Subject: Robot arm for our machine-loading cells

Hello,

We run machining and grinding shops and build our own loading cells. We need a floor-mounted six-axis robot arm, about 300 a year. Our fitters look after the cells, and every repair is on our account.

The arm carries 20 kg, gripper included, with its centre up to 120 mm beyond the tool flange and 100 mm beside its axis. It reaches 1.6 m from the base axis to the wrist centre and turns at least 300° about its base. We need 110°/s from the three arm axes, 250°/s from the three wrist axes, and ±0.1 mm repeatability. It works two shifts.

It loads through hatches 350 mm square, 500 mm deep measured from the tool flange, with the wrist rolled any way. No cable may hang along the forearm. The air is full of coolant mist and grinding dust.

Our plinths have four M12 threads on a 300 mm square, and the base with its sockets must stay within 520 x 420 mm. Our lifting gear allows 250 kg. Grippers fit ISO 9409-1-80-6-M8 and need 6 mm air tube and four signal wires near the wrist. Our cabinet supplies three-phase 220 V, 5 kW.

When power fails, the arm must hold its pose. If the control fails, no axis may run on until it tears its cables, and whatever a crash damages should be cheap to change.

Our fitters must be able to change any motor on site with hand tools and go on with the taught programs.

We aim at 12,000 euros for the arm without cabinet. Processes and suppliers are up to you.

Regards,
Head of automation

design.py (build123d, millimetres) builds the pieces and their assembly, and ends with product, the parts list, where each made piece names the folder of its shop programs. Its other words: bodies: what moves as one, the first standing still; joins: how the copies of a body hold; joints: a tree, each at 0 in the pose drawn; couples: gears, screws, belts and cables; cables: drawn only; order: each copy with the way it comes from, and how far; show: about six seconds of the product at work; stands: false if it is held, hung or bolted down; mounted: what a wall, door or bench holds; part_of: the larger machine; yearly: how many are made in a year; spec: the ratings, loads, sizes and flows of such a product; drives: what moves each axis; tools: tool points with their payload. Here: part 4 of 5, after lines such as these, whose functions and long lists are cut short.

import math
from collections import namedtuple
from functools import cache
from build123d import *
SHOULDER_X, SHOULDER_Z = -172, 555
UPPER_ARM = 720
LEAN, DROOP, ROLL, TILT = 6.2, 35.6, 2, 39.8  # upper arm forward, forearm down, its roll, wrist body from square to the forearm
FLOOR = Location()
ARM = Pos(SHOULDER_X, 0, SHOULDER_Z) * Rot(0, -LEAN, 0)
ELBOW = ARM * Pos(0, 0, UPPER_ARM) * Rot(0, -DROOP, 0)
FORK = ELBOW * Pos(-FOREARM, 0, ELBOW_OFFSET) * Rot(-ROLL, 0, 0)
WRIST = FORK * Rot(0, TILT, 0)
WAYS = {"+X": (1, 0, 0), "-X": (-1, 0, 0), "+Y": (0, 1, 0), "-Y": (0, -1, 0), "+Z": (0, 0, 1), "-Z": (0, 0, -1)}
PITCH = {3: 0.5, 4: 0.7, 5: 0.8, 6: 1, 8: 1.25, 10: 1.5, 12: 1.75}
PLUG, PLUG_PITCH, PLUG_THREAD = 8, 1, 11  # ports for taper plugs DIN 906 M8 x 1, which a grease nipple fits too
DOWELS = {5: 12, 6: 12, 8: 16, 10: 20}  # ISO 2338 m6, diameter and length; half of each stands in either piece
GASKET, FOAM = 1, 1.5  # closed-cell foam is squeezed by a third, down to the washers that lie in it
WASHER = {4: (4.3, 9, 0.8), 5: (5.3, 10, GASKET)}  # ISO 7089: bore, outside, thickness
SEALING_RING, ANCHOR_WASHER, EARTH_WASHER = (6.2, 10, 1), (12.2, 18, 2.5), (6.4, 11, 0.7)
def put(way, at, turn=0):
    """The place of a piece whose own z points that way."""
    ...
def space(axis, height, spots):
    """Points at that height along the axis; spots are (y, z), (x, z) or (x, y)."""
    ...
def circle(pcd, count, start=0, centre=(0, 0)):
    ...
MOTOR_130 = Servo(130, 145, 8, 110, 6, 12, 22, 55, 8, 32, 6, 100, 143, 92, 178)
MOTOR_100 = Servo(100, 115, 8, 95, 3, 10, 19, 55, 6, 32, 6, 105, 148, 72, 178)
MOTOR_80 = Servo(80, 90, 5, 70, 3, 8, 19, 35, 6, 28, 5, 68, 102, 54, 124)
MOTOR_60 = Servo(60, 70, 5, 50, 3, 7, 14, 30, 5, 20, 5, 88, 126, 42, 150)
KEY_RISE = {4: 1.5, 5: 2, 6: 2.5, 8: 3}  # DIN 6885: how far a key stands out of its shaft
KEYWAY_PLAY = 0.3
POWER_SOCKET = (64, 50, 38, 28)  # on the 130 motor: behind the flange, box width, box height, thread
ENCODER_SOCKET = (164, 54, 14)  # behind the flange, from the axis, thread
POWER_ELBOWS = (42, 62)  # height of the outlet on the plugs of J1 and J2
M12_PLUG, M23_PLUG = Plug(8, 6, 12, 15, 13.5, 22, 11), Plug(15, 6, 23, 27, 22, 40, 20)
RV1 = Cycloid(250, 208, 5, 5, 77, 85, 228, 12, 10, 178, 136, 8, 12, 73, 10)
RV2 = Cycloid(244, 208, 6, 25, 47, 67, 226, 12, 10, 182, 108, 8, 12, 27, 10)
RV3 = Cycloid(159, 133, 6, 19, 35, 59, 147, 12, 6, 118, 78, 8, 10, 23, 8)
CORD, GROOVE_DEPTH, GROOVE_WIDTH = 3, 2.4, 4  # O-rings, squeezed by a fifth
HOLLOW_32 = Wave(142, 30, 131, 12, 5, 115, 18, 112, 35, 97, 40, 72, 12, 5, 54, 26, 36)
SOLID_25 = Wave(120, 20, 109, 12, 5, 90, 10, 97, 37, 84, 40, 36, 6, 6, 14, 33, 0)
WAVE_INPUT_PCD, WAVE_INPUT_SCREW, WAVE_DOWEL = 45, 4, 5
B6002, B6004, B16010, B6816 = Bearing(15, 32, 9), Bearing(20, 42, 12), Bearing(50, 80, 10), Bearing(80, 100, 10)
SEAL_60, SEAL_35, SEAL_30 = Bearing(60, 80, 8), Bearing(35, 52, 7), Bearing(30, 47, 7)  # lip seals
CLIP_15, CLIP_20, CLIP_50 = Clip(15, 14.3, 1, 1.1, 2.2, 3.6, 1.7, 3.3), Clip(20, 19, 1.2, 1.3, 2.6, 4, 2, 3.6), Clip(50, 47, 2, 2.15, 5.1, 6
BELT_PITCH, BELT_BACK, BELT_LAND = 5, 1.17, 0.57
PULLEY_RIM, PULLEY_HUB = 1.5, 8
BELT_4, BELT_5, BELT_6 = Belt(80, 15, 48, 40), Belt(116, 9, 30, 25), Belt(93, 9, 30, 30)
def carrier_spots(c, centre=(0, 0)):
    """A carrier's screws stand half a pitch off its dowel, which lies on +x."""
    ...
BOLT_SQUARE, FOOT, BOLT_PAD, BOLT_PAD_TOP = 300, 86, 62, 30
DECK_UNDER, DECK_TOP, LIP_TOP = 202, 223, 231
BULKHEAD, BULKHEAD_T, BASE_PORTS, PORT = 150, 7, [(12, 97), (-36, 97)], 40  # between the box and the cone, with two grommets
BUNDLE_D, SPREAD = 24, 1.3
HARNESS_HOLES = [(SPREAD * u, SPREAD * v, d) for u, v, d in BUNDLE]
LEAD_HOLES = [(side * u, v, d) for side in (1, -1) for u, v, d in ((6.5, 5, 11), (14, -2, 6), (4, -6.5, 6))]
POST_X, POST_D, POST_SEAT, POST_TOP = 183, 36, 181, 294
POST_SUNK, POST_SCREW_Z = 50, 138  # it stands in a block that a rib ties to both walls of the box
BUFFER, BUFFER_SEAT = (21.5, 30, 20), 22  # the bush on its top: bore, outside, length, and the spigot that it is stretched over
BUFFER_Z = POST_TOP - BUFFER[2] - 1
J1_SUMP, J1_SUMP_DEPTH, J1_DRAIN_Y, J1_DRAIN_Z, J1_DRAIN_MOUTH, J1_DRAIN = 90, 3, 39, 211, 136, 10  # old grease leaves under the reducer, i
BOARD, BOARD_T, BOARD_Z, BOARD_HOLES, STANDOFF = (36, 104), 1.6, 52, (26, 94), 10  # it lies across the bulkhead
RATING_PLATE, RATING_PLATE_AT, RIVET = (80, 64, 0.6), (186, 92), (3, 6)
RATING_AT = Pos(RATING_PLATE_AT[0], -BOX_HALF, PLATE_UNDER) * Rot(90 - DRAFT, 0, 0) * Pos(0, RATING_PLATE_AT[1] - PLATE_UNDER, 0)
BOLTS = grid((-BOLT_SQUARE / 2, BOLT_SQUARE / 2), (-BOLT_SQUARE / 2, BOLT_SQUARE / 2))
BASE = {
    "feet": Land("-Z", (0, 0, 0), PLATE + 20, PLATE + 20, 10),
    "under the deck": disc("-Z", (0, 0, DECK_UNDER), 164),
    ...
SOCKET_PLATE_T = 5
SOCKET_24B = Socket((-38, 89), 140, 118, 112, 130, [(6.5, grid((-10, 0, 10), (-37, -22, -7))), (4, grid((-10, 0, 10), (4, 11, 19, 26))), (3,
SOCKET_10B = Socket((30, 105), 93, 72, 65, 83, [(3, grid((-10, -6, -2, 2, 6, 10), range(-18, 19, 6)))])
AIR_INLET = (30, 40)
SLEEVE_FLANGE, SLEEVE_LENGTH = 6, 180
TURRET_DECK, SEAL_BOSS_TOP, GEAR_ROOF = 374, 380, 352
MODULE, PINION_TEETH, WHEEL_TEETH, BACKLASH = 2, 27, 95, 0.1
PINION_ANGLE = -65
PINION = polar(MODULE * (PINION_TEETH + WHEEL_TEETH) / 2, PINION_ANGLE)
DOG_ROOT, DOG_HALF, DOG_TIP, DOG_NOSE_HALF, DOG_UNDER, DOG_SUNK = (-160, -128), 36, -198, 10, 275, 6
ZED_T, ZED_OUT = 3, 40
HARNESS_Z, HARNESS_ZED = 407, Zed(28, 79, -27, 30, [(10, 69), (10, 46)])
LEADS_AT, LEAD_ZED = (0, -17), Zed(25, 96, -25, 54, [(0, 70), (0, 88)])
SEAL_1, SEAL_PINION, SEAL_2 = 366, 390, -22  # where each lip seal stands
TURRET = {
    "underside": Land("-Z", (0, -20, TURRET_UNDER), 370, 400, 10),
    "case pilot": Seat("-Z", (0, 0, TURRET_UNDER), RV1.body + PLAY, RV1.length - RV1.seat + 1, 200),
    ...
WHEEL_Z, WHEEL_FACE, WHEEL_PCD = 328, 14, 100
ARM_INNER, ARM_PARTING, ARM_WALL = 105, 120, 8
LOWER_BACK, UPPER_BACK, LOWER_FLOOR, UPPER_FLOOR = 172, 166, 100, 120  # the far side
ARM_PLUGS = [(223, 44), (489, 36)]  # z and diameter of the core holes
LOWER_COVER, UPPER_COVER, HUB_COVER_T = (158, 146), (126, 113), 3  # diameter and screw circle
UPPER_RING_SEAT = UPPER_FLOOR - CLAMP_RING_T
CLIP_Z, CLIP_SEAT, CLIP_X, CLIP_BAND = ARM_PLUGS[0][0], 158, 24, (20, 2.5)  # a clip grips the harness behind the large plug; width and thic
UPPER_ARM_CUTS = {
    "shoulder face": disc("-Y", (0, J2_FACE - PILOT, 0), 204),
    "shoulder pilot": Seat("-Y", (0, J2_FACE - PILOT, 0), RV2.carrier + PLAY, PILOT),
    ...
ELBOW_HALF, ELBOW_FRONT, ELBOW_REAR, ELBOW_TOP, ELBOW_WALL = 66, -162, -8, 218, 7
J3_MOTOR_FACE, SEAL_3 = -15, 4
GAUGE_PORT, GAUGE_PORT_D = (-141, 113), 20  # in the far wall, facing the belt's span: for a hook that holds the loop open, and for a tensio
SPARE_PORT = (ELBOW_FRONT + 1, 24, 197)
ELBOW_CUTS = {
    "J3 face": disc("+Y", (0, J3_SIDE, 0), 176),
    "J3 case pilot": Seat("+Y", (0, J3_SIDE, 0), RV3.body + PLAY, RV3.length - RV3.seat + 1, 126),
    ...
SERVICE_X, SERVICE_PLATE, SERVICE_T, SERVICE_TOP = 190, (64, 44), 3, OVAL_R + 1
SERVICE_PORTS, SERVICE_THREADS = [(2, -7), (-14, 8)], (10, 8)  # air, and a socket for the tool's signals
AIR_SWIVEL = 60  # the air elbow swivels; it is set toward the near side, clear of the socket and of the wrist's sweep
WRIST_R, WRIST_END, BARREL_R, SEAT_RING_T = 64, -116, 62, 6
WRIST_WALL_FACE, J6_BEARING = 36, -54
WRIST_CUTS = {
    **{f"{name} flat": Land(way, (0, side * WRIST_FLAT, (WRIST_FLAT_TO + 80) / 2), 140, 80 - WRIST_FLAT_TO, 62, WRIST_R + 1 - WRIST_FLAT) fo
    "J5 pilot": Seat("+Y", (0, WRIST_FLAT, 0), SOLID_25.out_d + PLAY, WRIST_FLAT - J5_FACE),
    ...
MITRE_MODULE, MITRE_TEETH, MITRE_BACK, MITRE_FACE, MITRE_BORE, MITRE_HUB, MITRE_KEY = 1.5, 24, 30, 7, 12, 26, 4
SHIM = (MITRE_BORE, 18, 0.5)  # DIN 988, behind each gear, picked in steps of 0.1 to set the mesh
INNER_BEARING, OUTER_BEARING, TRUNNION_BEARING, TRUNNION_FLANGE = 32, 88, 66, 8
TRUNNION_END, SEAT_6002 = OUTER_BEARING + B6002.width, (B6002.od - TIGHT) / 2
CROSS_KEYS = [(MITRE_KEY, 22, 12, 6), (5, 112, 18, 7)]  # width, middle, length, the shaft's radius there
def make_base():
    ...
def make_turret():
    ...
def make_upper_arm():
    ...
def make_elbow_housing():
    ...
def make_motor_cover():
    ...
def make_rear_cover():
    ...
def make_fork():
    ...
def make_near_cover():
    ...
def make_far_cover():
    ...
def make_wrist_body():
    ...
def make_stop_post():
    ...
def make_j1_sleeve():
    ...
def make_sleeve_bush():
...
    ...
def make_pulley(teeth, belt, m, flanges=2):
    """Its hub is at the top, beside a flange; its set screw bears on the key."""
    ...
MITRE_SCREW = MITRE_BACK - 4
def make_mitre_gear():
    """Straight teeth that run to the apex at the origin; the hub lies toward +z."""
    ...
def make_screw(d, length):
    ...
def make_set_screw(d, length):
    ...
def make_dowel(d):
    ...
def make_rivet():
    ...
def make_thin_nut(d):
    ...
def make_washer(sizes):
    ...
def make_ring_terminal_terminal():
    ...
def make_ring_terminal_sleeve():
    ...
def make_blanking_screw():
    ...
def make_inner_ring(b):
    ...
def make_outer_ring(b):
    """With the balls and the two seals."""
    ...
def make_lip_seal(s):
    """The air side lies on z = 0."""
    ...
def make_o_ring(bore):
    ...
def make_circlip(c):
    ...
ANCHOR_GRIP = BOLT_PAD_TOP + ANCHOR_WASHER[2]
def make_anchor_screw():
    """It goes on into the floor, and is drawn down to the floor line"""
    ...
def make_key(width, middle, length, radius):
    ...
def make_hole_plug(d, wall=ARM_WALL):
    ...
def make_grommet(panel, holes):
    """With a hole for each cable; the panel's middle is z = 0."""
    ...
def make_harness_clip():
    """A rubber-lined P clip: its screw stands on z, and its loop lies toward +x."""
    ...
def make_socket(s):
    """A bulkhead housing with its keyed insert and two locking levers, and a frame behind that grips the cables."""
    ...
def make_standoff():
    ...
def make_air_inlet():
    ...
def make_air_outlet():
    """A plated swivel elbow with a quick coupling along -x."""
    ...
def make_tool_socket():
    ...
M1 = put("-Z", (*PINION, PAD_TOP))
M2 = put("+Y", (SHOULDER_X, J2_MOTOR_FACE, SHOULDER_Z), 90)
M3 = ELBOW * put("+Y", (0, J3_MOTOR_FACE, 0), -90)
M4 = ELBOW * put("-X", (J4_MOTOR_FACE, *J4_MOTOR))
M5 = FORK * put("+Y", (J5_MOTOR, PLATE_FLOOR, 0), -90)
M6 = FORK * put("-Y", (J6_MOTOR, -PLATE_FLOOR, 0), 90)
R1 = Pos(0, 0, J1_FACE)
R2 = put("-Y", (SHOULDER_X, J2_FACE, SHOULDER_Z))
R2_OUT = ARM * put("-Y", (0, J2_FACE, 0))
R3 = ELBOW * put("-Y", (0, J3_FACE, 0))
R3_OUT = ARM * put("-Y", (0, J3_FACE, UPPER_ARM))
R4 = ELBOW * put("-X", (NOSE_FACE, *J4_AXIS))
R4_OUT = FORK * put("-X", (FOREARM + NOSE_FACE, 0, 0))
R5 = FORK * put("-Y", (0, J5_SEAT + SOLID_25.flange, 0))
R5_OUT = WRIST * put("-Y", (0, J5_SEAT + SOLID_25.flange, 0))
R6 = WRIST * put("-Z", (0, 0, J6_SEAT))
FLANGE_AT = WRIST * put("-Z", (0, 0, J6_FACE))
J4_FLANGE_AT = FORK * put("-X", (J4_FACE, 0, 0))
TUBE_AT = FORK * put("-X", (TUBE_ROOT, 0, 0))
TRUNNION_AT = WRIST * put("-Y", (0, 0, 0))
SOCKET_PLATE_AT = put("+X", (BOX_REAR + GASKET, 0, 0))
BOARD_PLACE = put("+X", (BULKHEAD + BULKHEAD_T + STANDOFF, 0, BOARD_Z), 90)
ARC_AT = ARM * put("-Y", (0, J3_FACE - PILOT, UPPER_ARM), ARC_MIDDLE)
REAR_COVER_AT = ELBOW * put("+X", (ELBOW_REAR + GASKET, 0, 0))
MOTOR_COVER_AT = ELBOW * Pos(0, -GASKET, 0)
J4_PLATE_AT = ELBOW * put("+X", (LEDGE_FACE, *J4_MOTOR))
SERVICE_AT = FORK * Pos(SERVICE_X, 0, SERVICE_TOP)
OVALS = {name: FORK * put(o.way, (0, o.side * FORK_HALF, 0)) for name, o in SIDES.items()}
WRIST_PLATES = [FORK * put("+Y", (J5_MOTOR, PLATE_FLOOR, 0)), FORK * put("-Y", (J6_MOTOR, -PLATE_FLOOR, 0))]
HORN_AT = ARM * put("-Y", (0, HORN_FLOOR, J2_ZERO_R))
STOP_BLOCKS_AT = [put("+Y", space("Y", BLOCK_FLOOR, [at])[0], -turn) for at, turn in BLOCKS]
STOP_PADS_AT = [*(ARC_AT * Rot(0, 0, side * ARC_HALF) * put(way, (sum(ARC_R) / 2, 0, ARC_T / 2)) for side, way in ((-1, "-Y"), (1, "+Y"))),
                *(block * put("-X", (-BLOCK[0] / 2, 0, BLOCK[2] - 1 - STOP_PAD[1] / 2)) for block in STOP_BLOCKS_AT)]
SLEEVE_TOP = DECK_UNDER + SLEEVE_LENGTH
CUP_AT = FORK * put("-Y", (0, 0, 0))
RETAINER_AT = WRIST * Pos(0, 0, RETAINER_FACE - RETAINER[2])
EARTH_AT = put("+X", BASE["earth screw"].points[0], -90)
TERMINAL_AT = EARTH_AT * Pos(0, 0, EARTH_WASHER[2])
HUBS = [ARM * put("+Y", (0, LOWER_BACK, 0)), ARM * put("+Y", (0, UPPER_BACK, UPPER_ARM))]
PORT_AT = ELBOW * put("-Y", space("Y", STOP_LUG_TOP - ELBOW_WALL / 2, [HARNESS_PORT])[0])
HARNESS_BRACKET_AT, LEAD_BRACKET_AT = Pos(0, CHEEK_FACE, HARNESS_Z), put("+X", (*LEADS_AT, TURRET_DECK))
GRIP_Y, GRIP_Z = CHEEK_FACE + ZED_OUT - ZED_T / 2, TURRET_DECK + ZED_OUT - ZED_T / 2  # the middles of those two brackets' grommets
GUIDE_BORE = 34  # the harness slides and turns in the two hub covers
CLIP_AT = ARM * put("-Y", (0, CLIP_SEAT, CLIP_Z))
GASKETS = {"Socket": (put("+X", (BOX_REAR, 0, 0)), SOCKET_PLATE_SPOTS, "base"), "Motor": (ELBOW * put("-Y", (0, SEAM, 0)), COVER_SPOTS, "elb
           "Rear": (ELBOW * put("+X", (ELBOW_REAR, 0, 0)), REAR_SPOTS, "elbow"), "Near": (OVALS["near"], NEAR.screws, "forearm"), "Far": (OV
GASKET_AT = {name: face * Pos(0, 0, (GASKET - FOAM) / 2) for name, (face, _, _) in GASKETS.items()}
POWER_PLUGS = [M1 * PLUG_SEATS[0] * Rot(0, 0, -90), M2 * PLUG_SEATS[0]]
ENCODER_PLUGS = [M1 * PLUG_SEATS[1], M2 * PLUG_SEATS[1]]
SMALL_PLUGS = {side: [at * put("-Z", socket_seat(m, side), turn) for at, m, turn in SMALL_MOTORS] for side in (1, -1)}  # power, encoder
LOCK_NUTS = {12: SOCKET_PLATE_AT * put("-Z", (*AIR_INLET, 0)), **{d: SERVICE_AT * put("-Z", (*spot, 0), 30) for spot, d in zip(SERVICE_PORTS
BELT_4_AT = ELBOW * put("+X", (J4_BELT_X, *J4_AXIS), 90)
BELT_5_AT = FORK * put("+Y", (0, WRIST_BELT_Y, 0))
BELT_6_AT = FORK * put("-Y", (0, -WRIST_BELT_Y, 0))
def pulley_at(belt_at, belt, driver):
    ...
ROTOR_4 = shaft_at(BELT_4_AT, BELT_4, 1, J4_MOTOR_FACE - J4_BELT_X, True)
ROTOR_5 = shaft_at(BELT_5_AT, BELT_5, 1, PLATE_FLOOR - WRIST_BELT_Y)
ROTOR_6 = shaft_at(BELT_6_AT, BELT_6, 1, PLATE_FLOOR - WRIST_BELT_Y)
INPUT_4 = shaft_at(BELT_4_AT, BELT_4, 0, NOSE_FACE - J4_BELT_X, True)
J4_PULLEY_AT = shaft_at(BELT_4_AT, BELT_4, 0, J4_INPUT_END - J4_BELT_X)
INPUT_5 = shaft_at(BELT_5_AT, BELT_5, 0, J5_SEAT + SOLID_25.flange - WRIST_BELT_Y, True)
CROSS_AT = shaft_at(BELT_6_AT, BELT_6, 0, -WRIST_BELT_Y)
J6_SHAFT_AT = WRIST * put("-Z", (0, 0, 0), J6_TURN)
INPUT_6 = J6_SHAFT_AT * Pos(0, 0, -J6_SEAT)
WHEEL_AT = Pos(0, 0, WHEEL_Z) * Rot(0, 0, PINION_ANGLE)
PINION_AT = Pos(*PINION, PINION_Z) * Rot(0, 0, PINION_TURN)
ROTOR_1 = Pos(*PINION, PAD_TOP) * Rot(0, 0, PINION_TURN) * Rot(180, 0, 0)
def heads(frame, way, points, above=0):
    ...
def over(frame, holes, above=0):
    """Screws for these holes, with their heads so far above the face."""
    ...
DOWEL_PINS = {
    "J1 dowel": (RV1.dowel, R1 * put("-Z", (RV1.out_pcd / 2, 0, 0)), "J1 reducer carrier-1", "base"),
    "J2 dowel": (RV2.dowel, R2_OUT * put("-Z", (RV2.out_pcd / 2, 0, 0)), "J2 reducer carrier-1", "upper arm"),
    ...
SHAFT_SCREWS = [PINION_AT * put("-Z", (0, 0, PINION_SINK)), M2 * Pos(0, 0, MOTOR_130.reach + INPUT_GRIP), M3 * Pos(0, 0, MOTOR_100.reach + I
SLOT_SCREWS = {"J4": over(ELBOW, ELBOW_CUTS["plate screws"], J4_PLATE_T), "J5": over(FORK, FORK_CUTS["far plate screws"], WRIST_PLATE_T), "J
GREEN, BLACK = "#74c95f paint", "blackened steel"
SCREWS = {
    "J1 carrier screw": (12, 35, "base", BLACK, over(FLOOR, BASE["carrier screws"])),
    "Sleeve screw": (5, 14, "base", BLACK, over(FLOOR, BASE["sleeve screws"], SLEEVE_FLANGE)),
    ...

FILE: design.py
# The taper plugs, each with its body; those in round faces lie a little below them
SCREW_PLUGS = [(over(frame, holes, -sunk)[0], body) for frame, holes, sunk, body in (
    (FLOOR, TURRET["J1 grease inlet"], 0, "turret"), (FLOOR, TURRET["J2 grease inlet"], 0, "turret"),
    (ARM, UPPER_ARM_CUTS["J2 grease outlet"], 1, "upper arm"), (ARM, UPPER_ARM_CUTS["J3 grease outlet"], 1, "upper arm"),
    (ELBOW, ELBOW_CUTS["J3 grease inlet"], 0, "elbow"), (ELBOW, ELBOW_CUTS["sight plug"], 0, "elbow"),
    (WRIST, WRIST_CUTS["grease inlet"], 1, "wrist"), (WRIST, WRIST_CUTS["grease outlet"], 1, "wrist"))]
POST_SCREW_LENGTH = 12


def pulley_screw(place, belt, m):
    return place * Pos(m.shaft / 2 + KEY_RISE[m.key] + 6, 0, pulley_length(belt) - PULLEY_HUB / 2) * Rot(0, 90, 0)


def mitre_screw(place):
    return place * Pos(MITRE_BORE / 2 + KEY_RISE[MITRE_KEY] + 5, 0, MITRE_SCREW) * Rot(0, 90, 0)


PULLEYS = [(pulley_at(BELT_4_AT, BELT_4, 1), BELT_4, MOTOR_80), (pulley_at(BELT_5_AT, BELT_5, 1), BELT_5, MOTOR_60),
           (pulley_at(BELT_5_AT, BELT_5, 0), BELT_5, MOTOR_60), (pulley_at(BELT_6_AT, BELT_6, 1), BELT_6, MOTOR_60), (pulley_at(BELT_6_AT, BELT_6, 0), BELT_6, MOTOR_60)]
BEARING_6816_AT = Pos(0, 0, GEAR_ROOF)
BEARING_16010_AT = TRUNNION_AT * Pos(0, 0, TRUNNION_BEARING)
BEARING_6004_AT = J6_SHAFT_AT * Pos(0, 0, -J6_BEARING)
BEARINGS_6002_AT = [TRUNNION_AT * Pos(0, 0, z) for z in (INNER_BEARING, OUTER_BEARING)]


def copies(piece, *places):
    return [place * piece for place in places]


def screws(name):
    d, length, _, _, places = SCREWS[name]
    return copies(make_screw(d, length), *places)


def dowel(name):
    d, middle, _, _ = DOWEL_PINS[name]
    return middle * Pos(0, 0, -DOWELS[d] / 2) * make_dowel(d)


if __name__ == "__main__":
    assembly = Compound(children=[
        make_base(),  # Base-1
        make_turret(),  # Turret-1
        ARM * make_upper_arm(),  # Upper arm-1
        ELBOW * make_elbow_housing(),  # Elbow housing-1
        MOTOR_COVER_AT * make_motor_cover(),  # Motor cover-1
        REAR_COVER_AT * make_rear_cover(),  # Rear cover-1
        J4_FLANGE_AT * make_j4_flange(),  # J4 flange-1
        J4_FLANGE_AT * make_j4_sleeve(),  # J4 sleeve-1
        TUBE_AT * make_forearm_tube(),  # Forearm tube-1
        FORK * make_fork(),  # Fork-1
        GASKET_AT["Near"] * make_near_gasket(),  # Near gasket-1
        GASKET_AT["Far"] * make_far_gasket(),  # Far gasket-1
        GASKET_AT["Motor"] * make_motor_gasket(),  # Motor gasket-1
        GASKET_AT["Rear"] * make_rear_gasket(),  # Rear gasket-1
        ARM * put("+Y", (0, LOWER_FLOOR, 0)) * make_j2_clamp_ring(),  # J2 clamp ring-1
        ARM * put("+Y", (0, UPPER_RING_SEAT, UPPER_ARM)) * make_j3_clamp_ring(),  # J3 clamp ring-1
        RETAINER_AT * make_bearing_retainer(),  # Bearing retainer-1
        OVALS["near"] * Pos(0, 0, GASKET) * make_near_cover(),  # Near cover-1
        OVALS["far"] * Pos(0, 0, GASKET) * make_far_cover(),  # Far cover-1
        WRIST * make_wrist_body(),  # Wrist body-1
        WRIST * Pos(0, 0, WRIST_END) * make_seat_ring(),  # Seat ring-1
        FLANGE_AT * make_tool_flange(),  # Tool flange-1
        TRUNNION_AT * make_trunnion(),  # Trunnion-1
        CUP_AT * make_bearing_cup(),  # Bearing cup-1
        CROSS_AT * make_cross_shaft(),  # Cross shaft-1
        J6_SHAFT_AT * make_j6_shaft(),  # J6 shaft-1
        Pos(0, 0, DECK_UNDER) * make_j1_sleeve(),  # J1 sleeve-1
        *copies(make_sleeve_bush(), Pos(0, 0, SLEEVE_TOP), put("-Z", (0, 0, DECK_UNDER - SLEEVE_FLANGE))),  # Sleeve bush
        WHEEL_AT * make_j1_wheel(),  # J1 wheel-1
        PINION_AT * make_j1_pinion(),  # J1 pinion-1
        J4_PULLEY_AT * make_j4_pulley(),  # J4 pulley-1
        Pos(POST_X, 0, 0) * make_stop_post(),  # Stop post-1
        Pos(POST_X, 0, BUFFER_Z) * make_washer(BUFFER),  # Post buffer-1
        put("+X", (POST_X + POST_D / 2 + POST_SCREW_LENGTH, 0, POST_SCREW_Z)) * make_set_screw(8, POST_SCREW_LENGTH),  # Post screw-1
        Pos(0, 0, DOG_UNDER) * make_stop_dog(),  # Stop dog-1
        *copies(make_stop_block(), *STOP_BLOCKS_AT),  # Stop block
        HORN_AT * make_stop_horn(),  # Stop horn-1
        ARC_AT * make_stop_arc(),  # Stop arc-1
        *copies(make_stop_pad(), *STOP_PADS_AT),  # Stop pad
        RATING_AT * make_rating_plate(),  # Rating plate-1
        *copies(make_rivet(), *over(FLOOR, BASE["rivet holes"], RATING_PLATE[2] + 0.08)),  # Plate rivet
        GASKET_AT["Socket"] * make_socket_gasket(),  # Socket gasket-1
        SOCKET_PLATE_AT * make_socket_plate(),  # Socket plate-1
        BOARD_PLACE * make_battery_board(),  # Battery board-1
        HUBS[0] * make_lower_hub_cover(),  # Lower hub cover-1
        HUBS[1] * make_upper_hub_cover(),  # Upper hub cover-1
        J4_PLATE_AT * make_j4_motor_plate(),  # J4 motor plate-1
        *copies(make_wrist_motor_plate(), *WRIST_PLATES),  # Wrist motor plate
        HARNESS_BRACKET_AT * make_harness_bracket(),  # Harness bracket-1
        LEAD_BRACKET_AT * make_lead_bracket(),  # Lead bracket-1
        SERVICE_AT * make_service_plate(),  # Service plate-1
        *copies(make_stator(MOTOR_130), M1, M2),  # Motor 130 stator
        *copies(make_rotor(MOTOR_130), ROTOR_1, M2),  # Motor 130 rotor
        *copies(make_brake(MOTOR_130), M1, M2),  # Motor 130 brake
        *copies(make_encoder(MOTOR_130), M1, M2),  # Motor 130 encoder
        M3 * make_stator(MOTOR_100),  # Motor 100 stator-1
        M3 * make_rotor(MOTOR_100),  # Motor 100 rotor-1
        M3 * make_brake(MOTOR_100),  # Motor 100 brake-1
        M3 * make_encoder(MOTOR_100),  # Motor 100 encoder-1
        M4 * make_stator(MOTOR_80),  # Motor 80 stator-1
        ROTOR_4 * make_rotor(MOTOR_80),  # Motor 80 rotor-1
        M4 * make_brake(MOTOR_80),  # Motor 80 brake-1
        M4 * make_encoder(MOTOR_80),  # Motor 80 encoder-1
        *copies(make_stator(MOTOR_60), M5, M6),  # Motor 60 stator
        *copies(make_rotor(MOTOR_60), ROTOR_5, ROTOR_6),  # Motor 60 rotor
        *copies(make_brake(MOTOR_60), M5, M6),  # Motor 60 brake
        *copies(make_encoder(MOTOR_60), M5, M6),  # Motor 60 encoder
        POWER_PLUGS[0] * make_power_plug(POWER_ELBOWS[0]),  # J1 power plug-1
        POWER_PLUGS[1] * make_power_plug(POWER_ELBOWS[1]),  # J2 power plug-1
        *copies(make_encoder_plug(), *ENCODER_PLUGS),  # Encoder plug
        SMALL_PLUGS[1][0] * make_small_plug(M23_PLUG),  # J3 power plug-1
        *copies(make_small_plug(M12_PLUG), *SMALL_PLUGS[1][1:]),  # Small power plug
        *copies(make_small_plug(M12_PLUG), *SMALL_PLUGS[-1]),  # Small encoder plug
        R1 * make_cycloid_case(RV1),  # J1 reducer case-1
        R1 * make_cycloid_carrier(RV1),  # J1 reducer carrier-1
        Rot(0, 0, PINION_ANGLE) * make_centre_gear(),  # J1 centre gear-1
        R2 * make_cycloid_case(RV2),  # J2 reducer case-1
        R2_OUT * make_cycloid_carrier(RV2),  # J2 reducer carrier-1
        M2 * make_input_gear(RV2, MOTOR_130, SEAL_35),  # J2 input gear-1
        R3 * make_cycloid_case(RV3),  # J3 reducer case-1
        R3_OUT * make_cycloid_carrier(RV3),  # J3 reducer carrier-1
        M3 * make_input_gear(RV3, MOTOR_100, SEAL_30),  # J3 input gear-1
        R4 * make_wave_housing(HOLLOW_32),  # J4 reducer housing-1
        R4_OUT * make_wave_output(HOLLOW_32),  # J4 reducer output-1
        INPUT_4 * make_wave_input(HOLLOW_32),  # J4 reducer input-1
        R5 * make_wave_housing(SOLID_25),  # J5 reducer housing-1
        R5_OUT * make_wave_output(SOLID_25),  # J5 reducer output-1
        INPUT_5 * make_wave_input(SOLID_25),  # J5 reducer input-1
        R6 * Rot(0, 0, 15) * make_wave_housing(SOLID_25),  # J6 reducer housing-1
        R6 * make_wave_output(SOLID_25),  # J6 reducer output-1
        INPUT_6 * make_wave_input(SOLID_25),  # J6 reducer input-1
        BELT_4_AT * make_belt(BELT_4),  # J4 belt-1
        BELT_5_AT * make_belt(BELT_5),  # J5 belt-1
        BELT_6_AT * make_belt(BELT_6),  # J6 belt-1
        PULLEYS[0][0] * make_pulley(BELT_4.driver, BELT_4, MOTOR_80, flanges=1),  # Pulley 40-1
        PULLEYS[1][0] * make_pulley(BELT_5.driver, BELT_5, MOTOR_60),  # Pulley 25-1
        *copies(make_pulley(BELT_5.driven, BELT_5, MOTOR_60), *[p[0] for p in PULLEYS[2:]]),  # Pulley 30

        *copies(make_set_screw(4, 6), *[pulley_screw(*p) for p in PULLEYS]),  # Pulley set screw
        *copies(make_mitre_gear(), CROSS_AT, J6_SHAFT_AT),  # Mitre gear
        *copies(make_washer(SHIM), *[shaft * Pos(0, 0, MITRE_BACK) for shaft in (CROSS_AT, J6_SHAFT_AT)]),  # Mitre shim
        *copies(make_set_screw(4, 5), mitre_screw(CROSS_AT), mitre_screw(J6_SHAFT_AT)),  # Mitre set screw
        *copies(make_key(*CROSS_KEYS[0]), CROSS_AT, J6_SHAFT_AT),  # Mitre key
        CROSS_AT * make_key(*CROSS_KEYS[1]),  # Pulley key-1
        BEARING_6816_AT * make_inner_ring(B6816),  # Bearing 6816 inner-1
        BEARING_6816_AT * make_outer_ring(B6816),  # Bearing 6816 outer-1
        BEARING_16010_AT * make_inner_ring(B16010),  # Bearing 16010 inner-1
        BEARING_16010_AT * make_outer_ring(B16010),  # Bearing 16010 outer-1
        BEARING_6004_AT * make_inner_ring(B6004),  # Bearing 6004 inner-1
        BEARING_6004_AT * make_outer_ring(B6004),  # Bearing 6004 outer-1
        *copies(make_inner_ring(B6002), *BEARINGS_6002_AT),  # Bearing 6002 inner
        *copies(make_outer_ring(B6002), *BEARINGS_6002_AT),  # Bearing 6002 outer
        CROSS_AT * Pos(0, 0, TRUNNION_END) * make_circlip(CLIP_15),  # Circlip 15-1
        J6_SHAFT_AT * Pos(0, 0, -J6_BEARING - CLIP_20.thickness) * make_circlip(CLIP_20),  # Circlip 20-1
        BEARING_16010_AT * Pos(0, 0, B16010.width) * make_circlip(CLIP_50),  # Circlip 50-1
        *copies(make_lip_seal(SEAL_60), put("-Z", (0, 0, SEAL_1 + SEAL_60.width)), put("-Z", (*PINION, SEAL_PINION + SEAL_60.width))),  # Seal 60
        put("+Y", (SHOULDER_X, SEAL_2 - SEAL_35.width, SHOULDER_Z)) * make_lip_seal(SEAL_35),  # Seal 35-1
        ELBOW * put("+Y", (0, SEAL_3 - SEAL_30.width, 0)) * make_lip_seal(SEAL_30),  # Seal 30-1
        *copies(make_o_ring(case_ring(RV1)[0]), R1 * Pos(0, 0, case_ring(RV1)[1]), R2 * Pos(0, 0, case_ring(RV2)[1])),  # Large case O-ring
        R3 * Pos(0, 0, case_ring(RV3)[1]) * make_o_ring(case_ring(RV3)[0]),  # J3 case O-ring-1
        R1 * Pos(0, 0, GROOVE_DEPTH / 2) * make_o_ring(face_ring(RV1)),  # J1 face O-ring-1
        R2_OUT * Pos(0, 0, GROOVE_DEPTH / 2) * make_o_ring(face_ring(RV2)),  # J2 face O-ring-1
        R3_OUT * Pos(0, 0, GROOVE_DEPTH / 2) * make_o_ring(face_ring(RV3)),  # J3 face O-ring-1
        Pos(0, 0, DECK_UNDER + GROOVE_DEPTH / 2) * make_o_ring(SEAL_60.bore),  # Sleeve O-ring-1
        *copies(make_washer(SEALING_RING), *SHAFT_SCREWS),  # Sealing ring
        *copies(make_set_screw(PLUG, 8), *[place for place, _ in SCREW_PLUGS]),  # Screw plug
        over(FLOOR, BASE["J1 grease outlet"], -1)[0] * make_set_screw(J1_DRAIN, 8),  # Drain plug-1
        over(ARM, UPPER_ARM_CUTS["accessory screws"])[1] * make_set_screw(8, 8),  # Accessory screw-1
        ARM * put("-Y", (0, ARM_INNER, ARM_PLUGS[0][0])) * make_hole_plug(ARM_PLUGS[0][1]),  # Large hole plug-1
        ARM * put("-Y", (0, ARM_INNER, ARM_PLUGS[1][0])) * make_hole_plug(ARM_PLUGS[1][1]),  # Small hole plug-1
        ELBOW * put("+Y", ELBOW_CUTS["gauge port"].at) * make_hole_plug(GAUGE_PORT_D, ELBOW_WALL),  # Gauge port plug-1
        *copies(make_grommet(HUB_COVER_T, [(0, 0, GUIDE_BORE)]), *[hub * Pos(0, 0, HUB_COVER_T / 2) for hub in HUBS]),  # Hub grommet
        put("+Y", (0, GRIP_Y, HARNESS_Z)) * make_grommet(ZED_T, HARNESS_HOLES),  # Plate grommet-1
        Pos(*LEADS_AT, GRIP_Z) * make_grommet(ZED_T, LEAD_HOLES),  # Lead grommet-1
        CLIP_AT * make_harness_clip(),  # Harness clip-1
        PORT_AT * make_grommet(ELBOW_WALL, HARNESS_HOLES),  # Elbow grommet-1
        put("-X", (BULKHEAD + BULKHEAD_T / 2, *BASE_PORTS[0]), -90) * make_grommet(BULKHEAD_T, HARNESS_HOLES),  # Harness membrane-1
        put("+X", (BULKHEAD + BULKHEAD_T / 2, *BASE_PORTS[1])) * make_grommet(BULKHEAD_T, LEAD_HOLES),  # Lead membrane-1
        SOCKET_PLATE_AT * Pos(*SOCKET_24B.at, SOCKET_PLATE_T) * make_socket(SOCKET_24B),  # Power socket-1
        SOCKET_PLATE_AT * Pos(*SOCKET_10B.at, SOCKET_PLATE_T) * make_socket(SOCKET_10B),  # Signal socket-1
        SOCKET_PLATE_AT * Pos(*AIR_INLET, SOCKET_PLATE_T) * make_air_inlet(),  # Air inlet-1
        *copies(make_standoff(), *over(FLOOR, BASE["standoffs"])),  # Standoff
        SERVICE_AT * Pos(*SERVICE_PORTS[0], SERVICE_T) * Rot(0, 0, AIR_SWIVEL) * make_air_outlet(),  # Air outlet-1
        SERVICE_AT * Pos(*SERVICE_PORTS[1], SERVICE_T) * make_tool_socket(),  # Tool socket-1
        LOCK_NUTS[12] * make_thin_nut(12),  # Lock nut M12-1
        LOCK_NUTS[10] * make_thin_nut(10),  # Lock nut M10-1
        LOCK_NUTS[8] * make_thin_nut(8),  # Lock nut M8-1
        ELBOW * put("-X", SPARE_PORT) * make_blanking_screw(),  # Blanking screw-1
        *copies(make_anchor_screw(), *heads(FLOOR, "+Z", space("Z", ANCHOR_GRIP, BOLTS))),  # Anchor screw
        *copies(make_washer(ANCHOR_WASHER), *heads(FLOOR, "+Z", space("Z", BOLT_PAD_TOP, BOLTS))),  # Anchor washer
        *[face * Pos(*spot) * make_washer(WASHER[5]) for face, spots, _ in GASKETS.values() for spot in spots],  # Gasket washer
        *[place * make_washer(WASHER[4]) for places in SLOT_SCREWS.values() for place in places],  # Plate washer
        EARTH_AT * make_washer(EARTH_WASHER),  # Earth washer-1
        TERMINAL_AT * make_ring_terminal_terminal(),  # Earth terminal-1
        TERMINAL_AT * make_ring_terminal_sleeve(),  # Earth terminal sleeve-1
        dowel("J1 dowel"),  # J1 dowel-1
        dowel("J2 dowel"),  # J2 dowel-1
        dowel("J3 dowel"),  # J3 dowel-1
        dowel("J4 dowel"),  # J4 dowel-1
        dowel("Tube dowel"),  # Tube dowel-1
        dowel("Neck dowel"),  # Neck dowel-1
        dowel("J5 dowel"),  # J5 dowel-1
        dowel("J6 dowel"),  # J6 dowel-1
        *screws("J1 carrier screw"),  # J1 carrier screw
        *screws("Sleeve screw"),  # Sleeve screw
        *screws("Socket plate screw"),  # Socket plate screw
        *screws("Socket screw"),  # Socket screw
        *screws("Earth screw"),  # Earth screw
        *screws("Board screw"),  # Board screw
        *screws("J1 case screw"),  # J1 case screw
        *screws("Dog screw"),  # Dog screw
        *screws("Wheel screw"),  # Wheel screw
        *screws("Pinion screw"),  # Pinion screw
        *screws("J1 motor screw"),  # J1 motor screw
        *screws("J2 motor screw"),  # J2 motor screw
        *screws("J2 case screw"),  # J2 case screw
        *screws("J2 input screw"),  # J2 input screw
        *screws("Block screw"),  # Block screw
        *screws("Bracket screw"),  # Bracket screw
        *screws("Lead bracket screw"),  # Lead bracket screw
        *screws("J2 carrier screw"),  # J2 carrier screw
        *screws("J3 carrier screw"),  # J3 carrier screw
        *screws("Horn screw"),  # Horn screw
        *screws("Arc screw"),  # Arc screw
        *screws("Clip screw"),  # Clip screw
        *screws("Hub cover screw"),  # Hub cover screw
        *screws("J3 case screw"),  # J3 case screw
        *screws("J3 motor screw"),  # J3 motor screw
        *screws("J3 input screw"),  # J3 input screw
        *screws("Motor cover screw"),  # Motor cover screw
        *screws("J4 reducer screw"),  # J4 reducer screw
        *screws("J4 pulley screw"),  # J4 pulley screw
        *screws("J4 motor screw"),  # J4 motor screw
        *screws("J4 plate screw"),  # J4 plate screw
        *screws("Jack screw"),  # Jack screw
        *screws("Rear cover screw"),  # Rear cover screw
        *screws("J4 output screw"),  # J4 output screw
        *screws("Tube screw"),  # Tube screw
        *screws("Neck screw"),  # Neck screw
        *screws("J5 reducer screw"),  # J5 reducer screw
        *screws("Cup screw"),  # Cup screw
        *screws("J5 motor screw"),  # J5 motor screw
        *screws("J6 motor screw"),  # J6 motor screw
        *screws("J5 plate screw"),  # J5 plate screw
        *screws("J6 plate screw"),  # J6 plate screw
        *screws("Oval cover screw"),  # Oval cover screw
        *screws("Service screw"),  # Service screw
        *screws("J5 output screw"),  # J5 output screw
        *screws("Retainer screw"),  # Retainer screw
        *screws("Trunnion screw"),  # Trunnion screw
        *screws("J6 reducer screw"),  # J6 reducer screw
        *screws("Flange screw"),  # Flange screw
    ])

# ---------------------------------------------------------------- Product
def where(frame, point=(0, 0, 0)):
    return list((frame * Pos(*point)).position)


def toward(frame, way):
    return list((frame * Pos(*WAYS.get(way, way))).position - frame.position)


def every(name, count=None):
    return [f"{name}-{k + 1}" for k in range(count or len(SCREWS[name][4]))]


def made(name, material, finish):
    return {name: {"folder": name.lower().replace(" ", "_"), "material": material, "finish": finish}}


def thread(d, start, end, male=False, pitch=None):
    return {"male": male, "d": d, "pitch": pitch or PITCH[d], "from": list(start), "to": list(end)}


def threads(d, spots, start, end):
    return [thread(d, (*spot, start), (*spot, end)) for spot in spots]


def bought(name, material, finish, grams, listed=None, **more):
    return {"bought": name, "material": material, "finish": finish, "grams": grams, **({"threads": listed} if listed else {}), **more}


def servo(m, rating, brake, grams):
    name = f"AC servo motor, {m.frame} frame, 220 V {rating}, {4500 if m.frame > 80 else 6000} rpm at most, with thermal protector, 24 V brake of {brake} N m and 17-bit absolute encoder"
    behind, _, height, plug = POWER_SOCKET
    sockets = ([thread(plug, (m.frame / 2 + height, 0, -behind), (m.frame / 2 + height + 12, 0, -behind), True, 1.5)],
               [thread(ENCODER_SOCKET[2], (ENCODER_SOCKET[1] - 4, 0, -ENCODER_SOCKET[0]), (ENCODER_SOCKET[1] + 4, 0, -ENCODER_SOCKET[0]), True, 1)]) if m is MOTOR_130 else (None, None)
    small = {side: [thread(plug_of(m, side).thread, socket_seat(m, side), Vector(socket_seat(m, side)) - (0, 0, 6), True, 1)] if m is not MOTOR_130 else None for side in (1, -1)}
    return {f"Motor {m.frame} stator": bought(name, "steel and copper", "black paint", round(0.56 * grams), sockets[0]),
            f"Motor {m.frame} rotor": bought(name, "steel", "bright steel", round(0.22 * grams), threads(m.end_screw, [(0, 0)], m.reach, m.reach - 3 * m.end_screw - 2)),
            f"Motor {m.frame} brake": bought(name, "steel", "black paint", round(0.19 * grams), small[1]),
            f"Motor {m.frame} encoder": bought(name, "aluminium", "#b5402a paint", round(0.03 * grams), sockets[1] or small[-1])}


def cycloid(joint, c, name, finish, grams, gear, gear_grams, gear_threads=None):
    return {f"{joint} reducer case": bought(name, "alloy steel", finish, round(0.36 * grams)),
            f"{joint} reducer carrier": bought(name, "alloy steel", "grey steel", round(0.64 * grams), threads(c.out_screw, carrier_spots(c), 0, 20)),
            f"{joint} {gear}": bought(name, "alloy steel", "ground steel", gear_grams, gear_threads)}


def wave(joint, w, name, grams):
    return {f"{joint} reducer housing": bought(name, "alloy steel", GREEN, round(0.6 * grams)),
            f"{joint} reducer output": bought(name, "bearing steel", "grey steel", round(0.3 * grams), threads(w.out_screw, circle(w.out_pcd, w.out_count), w.out_z, w.out_z - 14)),
            f"{joint} reducer input": bought(name, "alloy steel", "bright steel", round(0.1 * grams), threads(WAVE_INPUT_SCREW, circle(WAVE_INPUT_PCD, 6), -w.reach, -w.depth - 0.4) if w.bore else None)}


def bearing(number, b, grams):
    name = f"ball bearing {number}, {b.bore} x {b.od} x {b.width}, sealed"
    return {f"Bearing {number} {ring}": bought(name, "bearing steel", "ground steel", round(share * grams)) for ring, share in (("inner", 0.35), ("outer", 0.65))}


def pulley(teeth, belt, m, grams, kind=""):
    z = pulley_length(belt) - PULLEY_HUB / 2
    return {f"Pulley {teeth}": bought(f"timing pulley HTD 5M, {teeth} teeth, {belt.width} mm belt, bore {m.shaft}, keyway{kind}", "aluminium 6061", "aluminium", grams,
                                      [thread(4, (m.shaft / 2 + KEY_RISE[m.key] + KEYWAY_PLAY, 0, z), (m.shaft / 2 + 9.5, 0, z))])}


def rubber(name, grams):
    return bought(name, "rubber NBR", "black rubber", grams)


# Upper arm, elbow housing, forearm tube, fork and wrist body are A356-T6: the foundry solution treats, quenches and ages them before they are machined.
PIECES = {
    **made("Base", "ductile iron", GREEN), **made("Turret", "ductile iron", GREEN),
    **{k: v for name in ("Upper arm", "Elbow housing", "Motor cover", "Rear cover", "Forearm tube", "Fork", "Near cover", "Far cover", "Wrist body") for k, v in made(name, "aluminium A356", GREEN).items()},
    **made("J4 flange", "steel C45", GREEN), **made("J4 sleeve", "acetal (POM)", "white plastic"), **made("J4 pulley", "aluminium 6061-T6", "aluminium"),
    **made("Seat ring", "aluminium 6061-T6", GREEN), **made("Tool flange", "steel C45", BLACK), **made("Trunnion", "steel C45", BLACK),
    **made("Bearing cup", "aluminium 6061-T6", "aluminium"), **made("Sleeve bush", "acetal (POM)", "black plastic"), **made("Lead bracket", "mild steel S235", GREEN),
    **made("Cross shaft", "alloy steel 42CrMo4", "bright steel"), **made("J6 shaft", "alloy steel 42CrMo4", "bright steel"), **made("J1 sleeve", "steel C45", BLACK),
    **made("J1 wheel", "case-hardening steel 16MnCr5", "ground steel"), **made("J1 pinion", "case-hardening steel 16MnCr5", "ground steel"),
    **made("Stop post", "steel C45", BLACK), **made("Stop dog", "steel C45", BLACK), **made("Stop block", "steel C45", GREEN), **made("Stop arc", "steel C45", BLACK),
    **made("Stop horn", "steel C45", GREEN),
    **made("Stop pad", "rubber NBR", "#b9c4a0 rubber"), **{k: v for name in GASKETS for k, v in made(f"{name} gasket", "foam", "#4f9a45 rubber").items()},
    **made("Rating plate", "aluminium 5052-H32", "aluminium"), **made("Socket plate", "mild steel S235", GREEN), **made("Battery board", "FR4", "green plastic"),
    **made("Lower hub cover", "aluminium 5052-H32", GREEN), **made("Upper hub cover", "aluminium 5052-H32", GREEN), **made("Service plate", "mild steel S235", BLACK),
    **made("J4 motor plate", "mild steel S235", "zinc steel"), **made("Wrist motor plate", "mild steel S235", "zinc steel"), **made("Harness bracket", "mild steel S235", "zinc steel"),
    **made("J2 clamp ring", "steel C45", BLACK), **made("J3 clamp ring", "steel C45", BLACK), **made("Bearing retainer", "mild steel S235", "zinc steel"),
    **servo(MOTOR_130, "3 kW 10 N m 12 A", 12, 11500), **servo(MOTOR_100, "1.5 kW 4.8 N m 8 A", 8, 5900), **servo(MOTOR_80, "750 W 2.4 N m 4 A", 3.2, 3000), **servo(MOTOR_60, "400 W 1.27 N m 2.6 A", 1.5, 1700),
    **{f"{joint} power plug": bought(f"motor power plug, size 18, {kind} elbow with cable clamp, keyed, 7 pins, 250 V 40 A", "aluminium", "black paint", grams, [thread(POWER_SOCKET[3], (0, 0, 0), (0, 0, 13), False, 1.5)])
       for joint, kind, grams in (("J1", "short", 110), ("J2", "long", 130))},
    "Encoder plug": bought("encoder plug with cable clamp, keyed, 7 pins, 30 V 2 A", "brass", "nickel", 45, [thread(ENCODER_SOCKET[2], (0, 0, 0), (0, 0, 9), False, 1)]),
    **{name: bought(f"M{p.thread} elbow plug with cable clamp, screw-locked, keyed, {pins}", "brass and PA6", finish, grams, [thread(p.thread, (0, 0, 0), (0, 0, 7), False, 1)])
       for name, p, pins, finish, grams in (("J3 power plug", M23_PLUG, "6 pins, 630 V 30 A", "nickel", 120), ("Small power plug", M12_PLUG, "6 pins, 630 V 12 A", "black plastic", 14),
                                            ("Small encoder plug", M12_PLUG, "8 pins, 30 V 2 A", "grey plastic", 14))},
    **cycloid("J1", RV1, "cycloidal reducer 100C, hollow, 36.75 to 1, 980 N m", GREEN, 19500, "centre gear", 1500, threads(6, circle(WHEEL_PCD, 6), WHEEL_Z, WHEEL_Z - 11)),
    **cycloid("J2", RV2, "cycloidal reducer 110E, 141 to 1, 1078 N m", GREEN, 17400, "input gear", 400),
    **cycloid("J3", RV3, "cycloidal reducer 42N, 105 to 1, 412 N m", GREEN, 6300, "input gear", 270),
    **wave("J4", HOLLOW_32, "strain wave reducer, size 32, 36 mm hollow shaft, sealed, wide flange, 50 to 1, 76 N m", 4360),
    **wave("J5", SOLID_25, "strain wave reducer, unit 25 with input shaft, high torque, 80 to 1, 82 N m", 2200),
    **wave("J6", SOLID_25, "strain wave reducer, unit 25 with input shaft, high torque, 50 to 1, 51 N m", 2200),
    **{f"{joint} belt": bought(f"timing belt round-tooth 5 mm, {b.width} wide, endless, {b.teeth * BELT_PITCH} long, {b.teeth} teeth", "rubber", "black rubber", round(b.teeth * b.width / 59))
       for joint, b in (("J4", BELT_4), ("J5", BELT_5), ("J6", BELT_6))},
    **pulley(BELT_4.driver, BELT_4, MOTOR_80, 165, ", one flange"), **pulley(BELT_5.driver, BELT_5, MOTOR_60, 50), **pulley(BELT_5.driven, BELT_5, MOTOR_60, 70),
    "Pulley set screw": {"bought": "ISO4026 M4x6"}, "Mitre set screw": {"bought": "ISO4026 M4x5"},
    "Post screw": {"bought": f"ISO4026 M8x{POST_SCREW_LENGTH}"}, "Accessory screw": {"bought": "ISO4026 M8x8"},
    **{name: {"bought": f"ISO2338 {d}x{DOWELS[d]}"} for name, (d, _, _, _) in DOWEL_PINS.items()},
    "Plate rivet": bought(f"grooved drive stud with round head ISO 8746 {RIVET[0]} x {RIVET[1]}", "steel", "zinc steel", 0.5),
    "Mitre shim": bought("shim ring 12 x 18 x 0.5, steel, DIN 988", "steel", "bright steel", 0.6),
    "Post buffer": bought("polyurethane buffer bush {} x {} x {}, 95 Shore A".format(*BUFFER), "TPU", "black rubber", 8),
    "Mitre gear": bought(f"mitre gear, module {MITRE_MODULE}, {MITRE_TEETH} teeth, hardened, bore {MITRE_BORE}, keyway", "alloy steel", "blackened steel", 65,
                         [thread(4, (MITRE_BORE / 2 + KEY_RISE[MITRE_KEY] + KEYWAY_PLAY, 0, MITRE_SCREW), (MITRE_HUB / 2, 0, MITRE_SCREW))]),
    "Mitre key": bought("parallel key DIN 6885 A 4 x 4 x 12", "steel", "bright steel", 1.4), "Pulley key": bought("parallel key DIN 6885 A 5 x 5 x 18", "steel", "bright steel", 3.3),
    **bearing(6816, B6816, 150), **bearing(16010, B16010, 180), **bearing(6004, B6004, 69), **bearing(6002, B6002, 30),
    **{f"Circlip {c.shaft}": bought(f"shaft circlip DIN 471 {c.shaft} x {c.thickness}, groove {c.groove} x {c.width}", "spring steel", BLACK, grams) for c, grams in ((CLIP_15, 0.7), (CLIP_20, 1.3), (CLIP_50, 9.8))},
    **{f"Seal {s.bore}": bought(f"rotary shaft seal {s.bore} x {s.od} x {s.width}, type A, {kind.lower()}", f"rubber {kind}", "black rubber", grams)
       for s, kind, grams in ((SEAL_60, "FKM", 39), (SEAL_35, "NBR", 18), (SEAL_30, "NBR", 15))},  # the J1 pinion's track runs at 10 m/s
    **{name: {"bought": f"ORING {bore:g}x{CORD}"} for name, bore in (("Large case O-ring", case_ring(RV1)[0]), ("J3 case O-ring", case_ring(RV3)[0]), ("J1 face O-ring", face_ring(RV1)),
                                                                  ("J2 face O-ring", face_ring(RV2)), ("J3 face O-ring", face_ring(RV3)), ("Sleeve O-ring", SEAL_60.bore))},
    "Sealing ring": bought("flat sealing ring DIN 7603 6 x 10 x 1, copper, for M6", "copper", "copper", 0.4),
    **{name: bought(f"taper screw plug DIN906 M{d}x{PLUG_PITCH}, steel, hexagon socket {d // 2}", "steel", BLACK, grams, [thread(d, (0, 0, 0), (0, 0, -8), True, PLUG_PITCH)])
       for name, d, grams in (("Screw plug", PLUG, 2.5), ("Drain plug", J1_DRAIN, 4))},
    "Large hole plug": rubber(f"blanking plug for a {ARM_PLUGS[0][1]} mm hole", 14), "Small hole plug": rubber(f"blanking plug for a {ARM_PLUGS[1][1]} mm hole", 10),
    "Gauge port plug": rubber(f"blanking plug for a {GAUGE_PORT_D} mm hole", 3), "Hub grommet": rubber(f"open grommet, {GUIDE_BORE} mm bore, for a 40 mm hole in 3 mm", 7),
    **{f"{name} grommet": rubber(f"split multi-hole grommet with strain relief, {len(holes)} holes, for a 40 mm hole in 3 mm", 14) for name, holes in (("Plate", HARNESS_HOLES), ("Lead", LEAD_HOLES))},
    "Harness clip": bought(f"rubber-lined P clip DIN 3016, {BUNDLE_D} mm, band {CLIP_BAND[0]}, for M8", "steel", "zinc steel", 25),
    "Elbow grommet": rubber("split multi-hole grommet with strain relief, 10 holes, for a 40 mm hole in 7 mm", 19),
    **{f"{name} membrane": rubber(f"split membrane grommet for {len(holes)} sliding cables, for a 40 mm hole in 7 mm", 12) for name, holes in (("Harness", HARNESS_HOLES), ("Lead", LEAD_HOLES))},
    "Power socket": bought("heavy-duty panel socket 24B with two levers and strain relief, keyed, six modules: 9 contacts 400 V 40 A, 12 of 16 A, 12 of 10 A, and earth", "aluminium", "grey paint", 390),
    "Signal socket": bought("heavy-duty panel socket 10B with two levers and strain relief, keyed, 42 signal contacts, 50 V 10 A", "aluminium", "grey paint", 210),
    "Air inlet": bought("push-in bulkhead union M12, for 6 mm tube, 10 bar", "brass", "nickel", 22, [thread(12, (0, 0, 0), (0, 0, -14), True)]),
    "Air outlet": bought("bulkhead swivel elbow M10 with quick coupling, for 6 mm tube, 10 bar", "brass", "nickel", 75, [thread(10, (0, 0, 0), (0, 0, -12), True)]),
    "Tool socket": bought("circular connector M8, 4 pins, panel, 30 V 3 A", "brass", "nickel", 8, [thread(8, (0, 0, 0), (0, 0, -9), True)]),
    "Standoff": bought("hexagon standoff M3 x 10, male and female", "brass", "nickel", 2, [thread(3, (0, 0, 0), (0, 0, -4), True), thread(3, (0, 0, STANDOFF), (0, 0, STANDOFF - 6))]),
    **{f"Lock nut M{d}": {"bought": f"ISO4035 M{d}"} for d in LOCK_NUTS},
    "Blanking screw": bought("blanking screw M12 for a spare cable port", "PA6", "black plastic", 3, [thread(12, (0, 0, 0), (0, 0, -8), True)]),
    "Anchor screw": bought("anchor screw M12 with socket head, drawn down to the floor line", "steel", BLACK, 42, [thread(12, (0, 0, -10), (0, 0, -ANCHOR_GRIP), True)], hosted=True),
    "Anchor washer": bought("lock washer DIN 7980 M12, for socket heads", "steel", BLACK, 2.6), "Gasket washer": {"bought": "ISO7089 M5"}, "Plate washer": {"bought": "ISO7089 M4"},
    "Earth washer": bought("toothed lock washer DIN 6797 M6", "steel", "zinc steel", 0.3),
    **{name: bought("crimp ring terminal M6, yellow, 4-6 mm2", *more) for name, *more in (("Earth terminal", "copper, tinned", "tin", 1.87), ("Earth terminal sleeve", "pvc", "yellow plastic", 0.19))},
    **{name: {"bought": f"ISO4762 M{d}x{length}", "finish": finish} for name, (d, length, _, finish, _) in SCREWS.items()},
}


def motor_case(m, k=1):
    return [f"Motor {m.frame} {part}-{k}" for part in ("stator", "brake", "encoder")]


def motor(m, k=1):
    return [*motor_case(m, k), f"Motor {m.frame} rotor-{k}"]


def small_plugs(*numbers):
    """The plugs of the covered motors, counted from J3."""
    return [name for k in numbers for name in (f"Small power plug-{k - 1}" if k > 1 else "J3 power plug-1", f"Small encoder plug-{k}")]


def wave_unit(joint):
    return [f"{joint} reducer {part}-1" for part in ("housing", "output", "input")]


BODIES = {
    "base": ["Base-1", "J1 reducer carrier-1"],
    "turret": ["Turret-1", "J1 reducer case-1", "J2 reducer case-1", *motor_case(MOTOR_130), *motor_case(MOTOR_130, 2), "J1 power plug-1", "J2 power plug-1", *every("Encoder plug", 2), "Stop dog-1",
               *every("Stop block", 2), *every("Stop pad", 4)[2:], "Bearing 6816 outer-1", *every("Seal 60", 2), "Seal 35-1", *every("Large case O-ring", 2),
               "Harness bracket-1", "Plate grommet-1", "Lead bracket-1", "Lead grommet-1"],
    "J1 input": ["J1 centre gear-1", "J1 wheel-1", "Bearing 6816 inner-1"],
    "J1 rotor": ["Motor 130 rotor-1", "J1 pinion-1", "Sealing ring-1"],
    "J2 rotor": ["Motor 130 rotor-2", "J2 input gear-1", "Sealing ring-2"],
    "upper arm": ["Upper arm-1", "J2 reducer carrier-1", "J3 reducer carrier-1", "J2 face O-ring-1", "J3 face O-ring-1", "Stop horn-1", "Stop arc-1", *every("Stop pad", 2), "Lower hub cover-1", "Upper hub cover-1",
                  *every("Hub grommet", 2), "Large hole plug-1", "Small hole plug-1", "J2 clamp ring-1", "J3 clamp ring-1", "Harness clip-1", "Accessory screw-1"],
    "elbow": ["Elbow housing-1", "Motor cover-1", "Rear cover-1", "J3 reducer case-1", "J3 case O-ring-1", "Seal 30-1", *motor_case(MOTOR_100), *motor_case(MOTOR_80), "J4 motor plate-1",
              "J4 reducer housing-1", "J4 belt-1", "Elbow grommet-1", "Blanking screw-1", *every("Plate washer", 4), "Gauge port plug-1", *small_plugs(1, 2)],
    "J3 rotor": ["Motor 100 rotor-1", "J3 input gear-1", "Sealing ring-3"],
    "J4 input": ["J4 reducer input-1", "J4 pulley-1"],
    "J4 rotor": ["Motor 80 rotor-1", "Pulley 40-1", "Pulley set screw-1"],
    "forearm": ["Fork-1", "Forearm tube-1", "J4 flange-1", "J4 sleeve-1", "J4 reducer output-1", "Near cover-1", "Far cover-1", *every("Plate washer", 12)[4:],
                *every("Wrist motor plate", 2), *small_plugs(3, 4), "Lock nut M10-1", "Lock nut M8-1", *motor_case(MOTOR_60),
                *motor_case(MOTOR_60, 2), "J5 reducer housing-1", "J5 belt-1", "J6 belt-1", "Bearing cup-1", "Bearing 16010 outer-1", "Service plate-1", "Air outlet-1", "Tool socket-1"],
    "J5 input": ["J5 reducer input-1", "Pulley 30-1", "Pulley set screw-3"],
    "J5 rotor": ["Motor 60 rotor-1", "Pulley 25-1", "Pulley set screw-2"],
    "J6 rotor": ["Motor 60 rotor-2", "Pulley 30-2", "Pulley set screw-4"],
    "wrist": ["Wrist body-1", "J5 reducer output-1", "J6 reducer housing-1", "Seat ring-1", "Trunnion-1", "Bearing 16010 inner-1", "Circlip 50-1", "Bearing 6004 outer-1", "Bearing retainer-1", *every("Bearing 6002 outer", 2)],
    "cross shaft": ["Cross shaft-1", "Mitre gear-1", "Mitre shim-1", "Mitre key-1", "Mitre set screw-1", "Pulley 30-3", "Pulley key-1", "Pulley set screw-5", "Circlip 15-1", *every("Bearing 6002 inner", 2)],
    "J6 input": ["J6 shaft-1", "J6 reducer input-1", "Mitre gear-2", "Mitre shim-2", "Mitre key-2", "Mitre set screw-2", "Circlip 20-1", "Bearing 6004 inner-1"],
    "flange": ["Tool flange-1", "J6 reducer output-1"],
}
for screw_name, (_, _, screw_body, _, _) in SCREWS.items():
    BODIES[screw_body] += every(screw_name)
for plug_name, (_, plug_body) in zip(every("Screw plug", len(SCREW_PLUGS)), SCREW_PLUGS):
    BODIES[plug_body].append(plug_name)
for dowel_name, (_, _, _, dowel_body) in DOWEL_PINS.items():
    BODIES[dowel_body].append(f"{dowel_name}-1")
WASHER_IN = [name for name, (_, spots, _) in GASKETS.items() for _ in spots]
GASKET_WASHERS = {name: [f"Gasket washer-{k + 1}" for k, owner in enumerate(WASHER_IN) if owner == name] for name in GASKETS}
for gasket_name, (_, _, gasket_body) in GASKETS.items():
    BODIES[gasket_body] += [f"{gasket_name} gasket-1", *GASKET_WASHERS[gasket_name]]


def hinge(name, on_body, moves, frame, way="+Z", span=None):
    return {"name": name, "type": "hinge", "on": on_body, "moves": moves, "at": where(frame), "axis": toward(frame, way), **({"range": [round(a, 1) for a in span]} if span else {})}


J5_DOWN = 90 - TILT
# The ranges are the controller's, which also keeps the wrist off the turret, the base and the floor.
# Buffered stops lie 2 to 7 degrees beyond both ends of J1, J2 and J3; the three wrist axes are limited by the controller alone.
# Each axis is zeroed by hand, with a pin through two of its links (J1 to J5) or a blade in two notches (J6).
JOINTS = [
    hinge("J1", "base", "turret", R1, "+Z", (-170, 170)),
    hinge("J2", "turret", "upper arm", R2, "+Z", (-80 - LEAN, 145 - LEAN)),  # forward is positive
    hinge("J3", "upper arm", "elbow", R3, "+Z", (-193 - DROOP, 72 - DROOP)),  # down is positive, and ends where a rolled fork still clears the cheek; the stop arc and the harness take up the rest of the turn
    hinge("J4", "elbow", "forearm", R4, "+Z", (-180 - ROLL, 180 - ROLL)),
    hinge("J5", "forearm", "wrist", R5, "+Z", (-135 - J5_DOWN, 135 - J5_DOWN)),  # down is positive
    hinge("J6", "wrist", "flange", R6, "+Z", (-300, 300)),
    hinge("J1 input", "turret", "J1 input", WHEEL_AT), hinge("J1 rotor", "turret", "J1 rotor", PINION_AT),
    hinge("J2 rotor", "turret", "J2 rotor", M2, "-Z"), hinge("J3 rotor", "elbow", "J3 rotor", M3, "-Z"),
    hinge("J4 input", "elbow", "J4 input", INPUT_4), hinge("J4 rotor", "elbow", "J4 rotor", ROTOR_4),
    hinge("J5 input", "forearm", "J5 input", INPUT_5), hinge("J5 rotor", "forearm", "J5 rotor", ROTOR_5, "-Z"),
    hinge("J6 input", "wrist", "J6 input", INPUT_6), hinge("cross shaft", "wrist", "cross shaft", CROSS_AT * Pos(0, 0, TRUNNION_BEARING)), hinge("J6 rotor", "forearm", "J6 rotor", ROTOR_6),
]

COUPLES = [
    {"follows": "J1 input", "drive": "J1", "ratio": 36.75, "between": ["J1 centre gear-1", "J1 reducer carrier-1"], "unit": True},
    {"follows": "J1 rotor", "drive": "J1 input", "ratio": -WHEEL_TEETH / PINION_TEETH, "between": ["J1 pinion-1", "J1 wheel-1"]},
    {"follows": "J2 rotor", "drive": "J2", "ratio": 141, "between": ["J2 input gear-1", "J2 reducer carrier-1"], "unit": True},
    {"follows": "J3 rotor", "drive": "J3", "ratio": -105, "between": ["J3 input gear-1", "J3 reducer carrier-1"], "unit": True},
    {"follows": "J4 input", "drive": "J4", "ratio": -50, "between": ["J4 reducer input-1", "J4 reducer output-1"], "unit": True},
    {"follows": "J4 rotor", "drive": "J4 input", "between": ["Pulley 40-1", "J4 pulley-1"], "belt": "J4 belt-1"},
    {"follows": "J5 input", "drive": "J5", "ratio": -80, "between": ["J5 reducer input-1", "J5 reducer output-1"], "unit": True},
    {"follows": "J5 rotor", "drive": "J5 input", "between": ["Pulley 25-1", "Pulley 30-1"], "belt": "J5 belt-1"},
    {"follows": "J6 input", "drive": "J6", "ratio": -50, "between": ["J6 reducer input-1", "J6 reducer output-1"], "unit": True},
    {"follows": "cross shaft", "drive": "J6 input", "ratio": -1, "between": ["Mitre gear-1", "Mitre gear-2"]},
    {"follows": "J6 rotor", "drive": "cross shaft", "between": ["Pulley 30-2", "Pulley 30-3"], "belt": "J6 belt-1"},
]


def drive(joint, m, k, rated, peak, speed, **more):
    return {"joint": joint, "by": [f"Motor {m.frame} stator-{k}", f"Motor {m.frame} rotor-{k}"], "rated": rated, "peak": peak, "speed": speed, "brake": True, **more}


# Each rating is the lesser of the reducer's and of motor torque x ratio x efficiency (cycloidal 0.8, strain wave 0.7).
DRIVES = [drive("J1", MOTOR_130, 1, 980, 2450, 148), drive("J2", MOTOR_130, 2, 1078, 2690, 130), drive("J3", MOTOR_100, 1, 400, 1020, 165),
          drive("J4", MOTOR_80, 1, 76, 216, 300), drive("J5", MOTOR_60, 1, 82, 178, 300), drive("J6", MOTOR_60, 2, 44, 127, 400, **{"with": "J5"})]
JOINS = [
    *([a, b, "press"] for a, b in (
        ("Seal 60-1", "Turret-1"), ("Seal 60-2", "Turret-1"), ("Seal 35-1", "Turret-1"), ("Seal 30-1", "Elbow housing-1"),
        ("Bearing 6816 inner-1", "J1 centre gear-1"), ("Bearing 16010 outer-1", "Bearing cup-1"), ("Bearing 16010 inner-1", "Trunnion-1"),
        ("Bearing 6004 outer-1", "Wrist body-1"), ("Bearing 6004 inner-1", "J6 shaft-1"), ("Bearing 6002 outer-1", "Trunnion-1"), ("Bearing 6002 outer-2", "Trunnion-1"),
        ("Bearing 6002 inner-1", "Cross shaft-1"), ("Bearing 6002 inner-2", "Cross shaft-1"), ("Sleeve bush-1", "J1 sleeve-1"), ("Sleeve bush-2", "J1 sleeve-1"), ("Post buffer-1", "Stop post-1"),
        *((rivet, "Base-1") for rivet in every("Plate rivet", 4)), *((f"{name}-1", holder) for name, (_, _, holder, _) in DOWEL_PINS.items()))),
    *([a, b, "snap"] for a, b in (
        ("Large hole plug-1", "Upper arm-1"), ("Small hole plug-1", "Upper arm-1"), ("Gauge port plug-1", "Elbow housing-1"), ("Hub grommet-1", "Lower hub cover-1"), ("Hub grommet-2", "Upper hub cover-1"),
        ("Plate grommet-1", "Harness bracket-1"), ("Lead grommet-1", "Lead bracket-1"),
        ("Elbow grommet-1", "Elbow housing-1"), ("Harness membrane-1", "Base-1"), ("Lead membrane-1", "Base-1"), ("J4 sleeve-1", "J4 flange-1"),
        ("Circlip 15-1", "Cross shaft-1"), ("Circlip 20-1", "J6 shaft-1"), ("Circlip 50-1", "Trunnion-1"))),
    *([pad, holder, "glue"] for pad, holder in zip(every("Stop pad", 4), ["Stop arc-1", "Stop arc-1", *every("Stop block", 2)])),
]


def first(*names):
    return {"put": list(names)}


def step(names, frame, way, travel):
    return {"put": [names] if isinstance(names, str) else names, "from": toward(frame, way), "travel": travel}
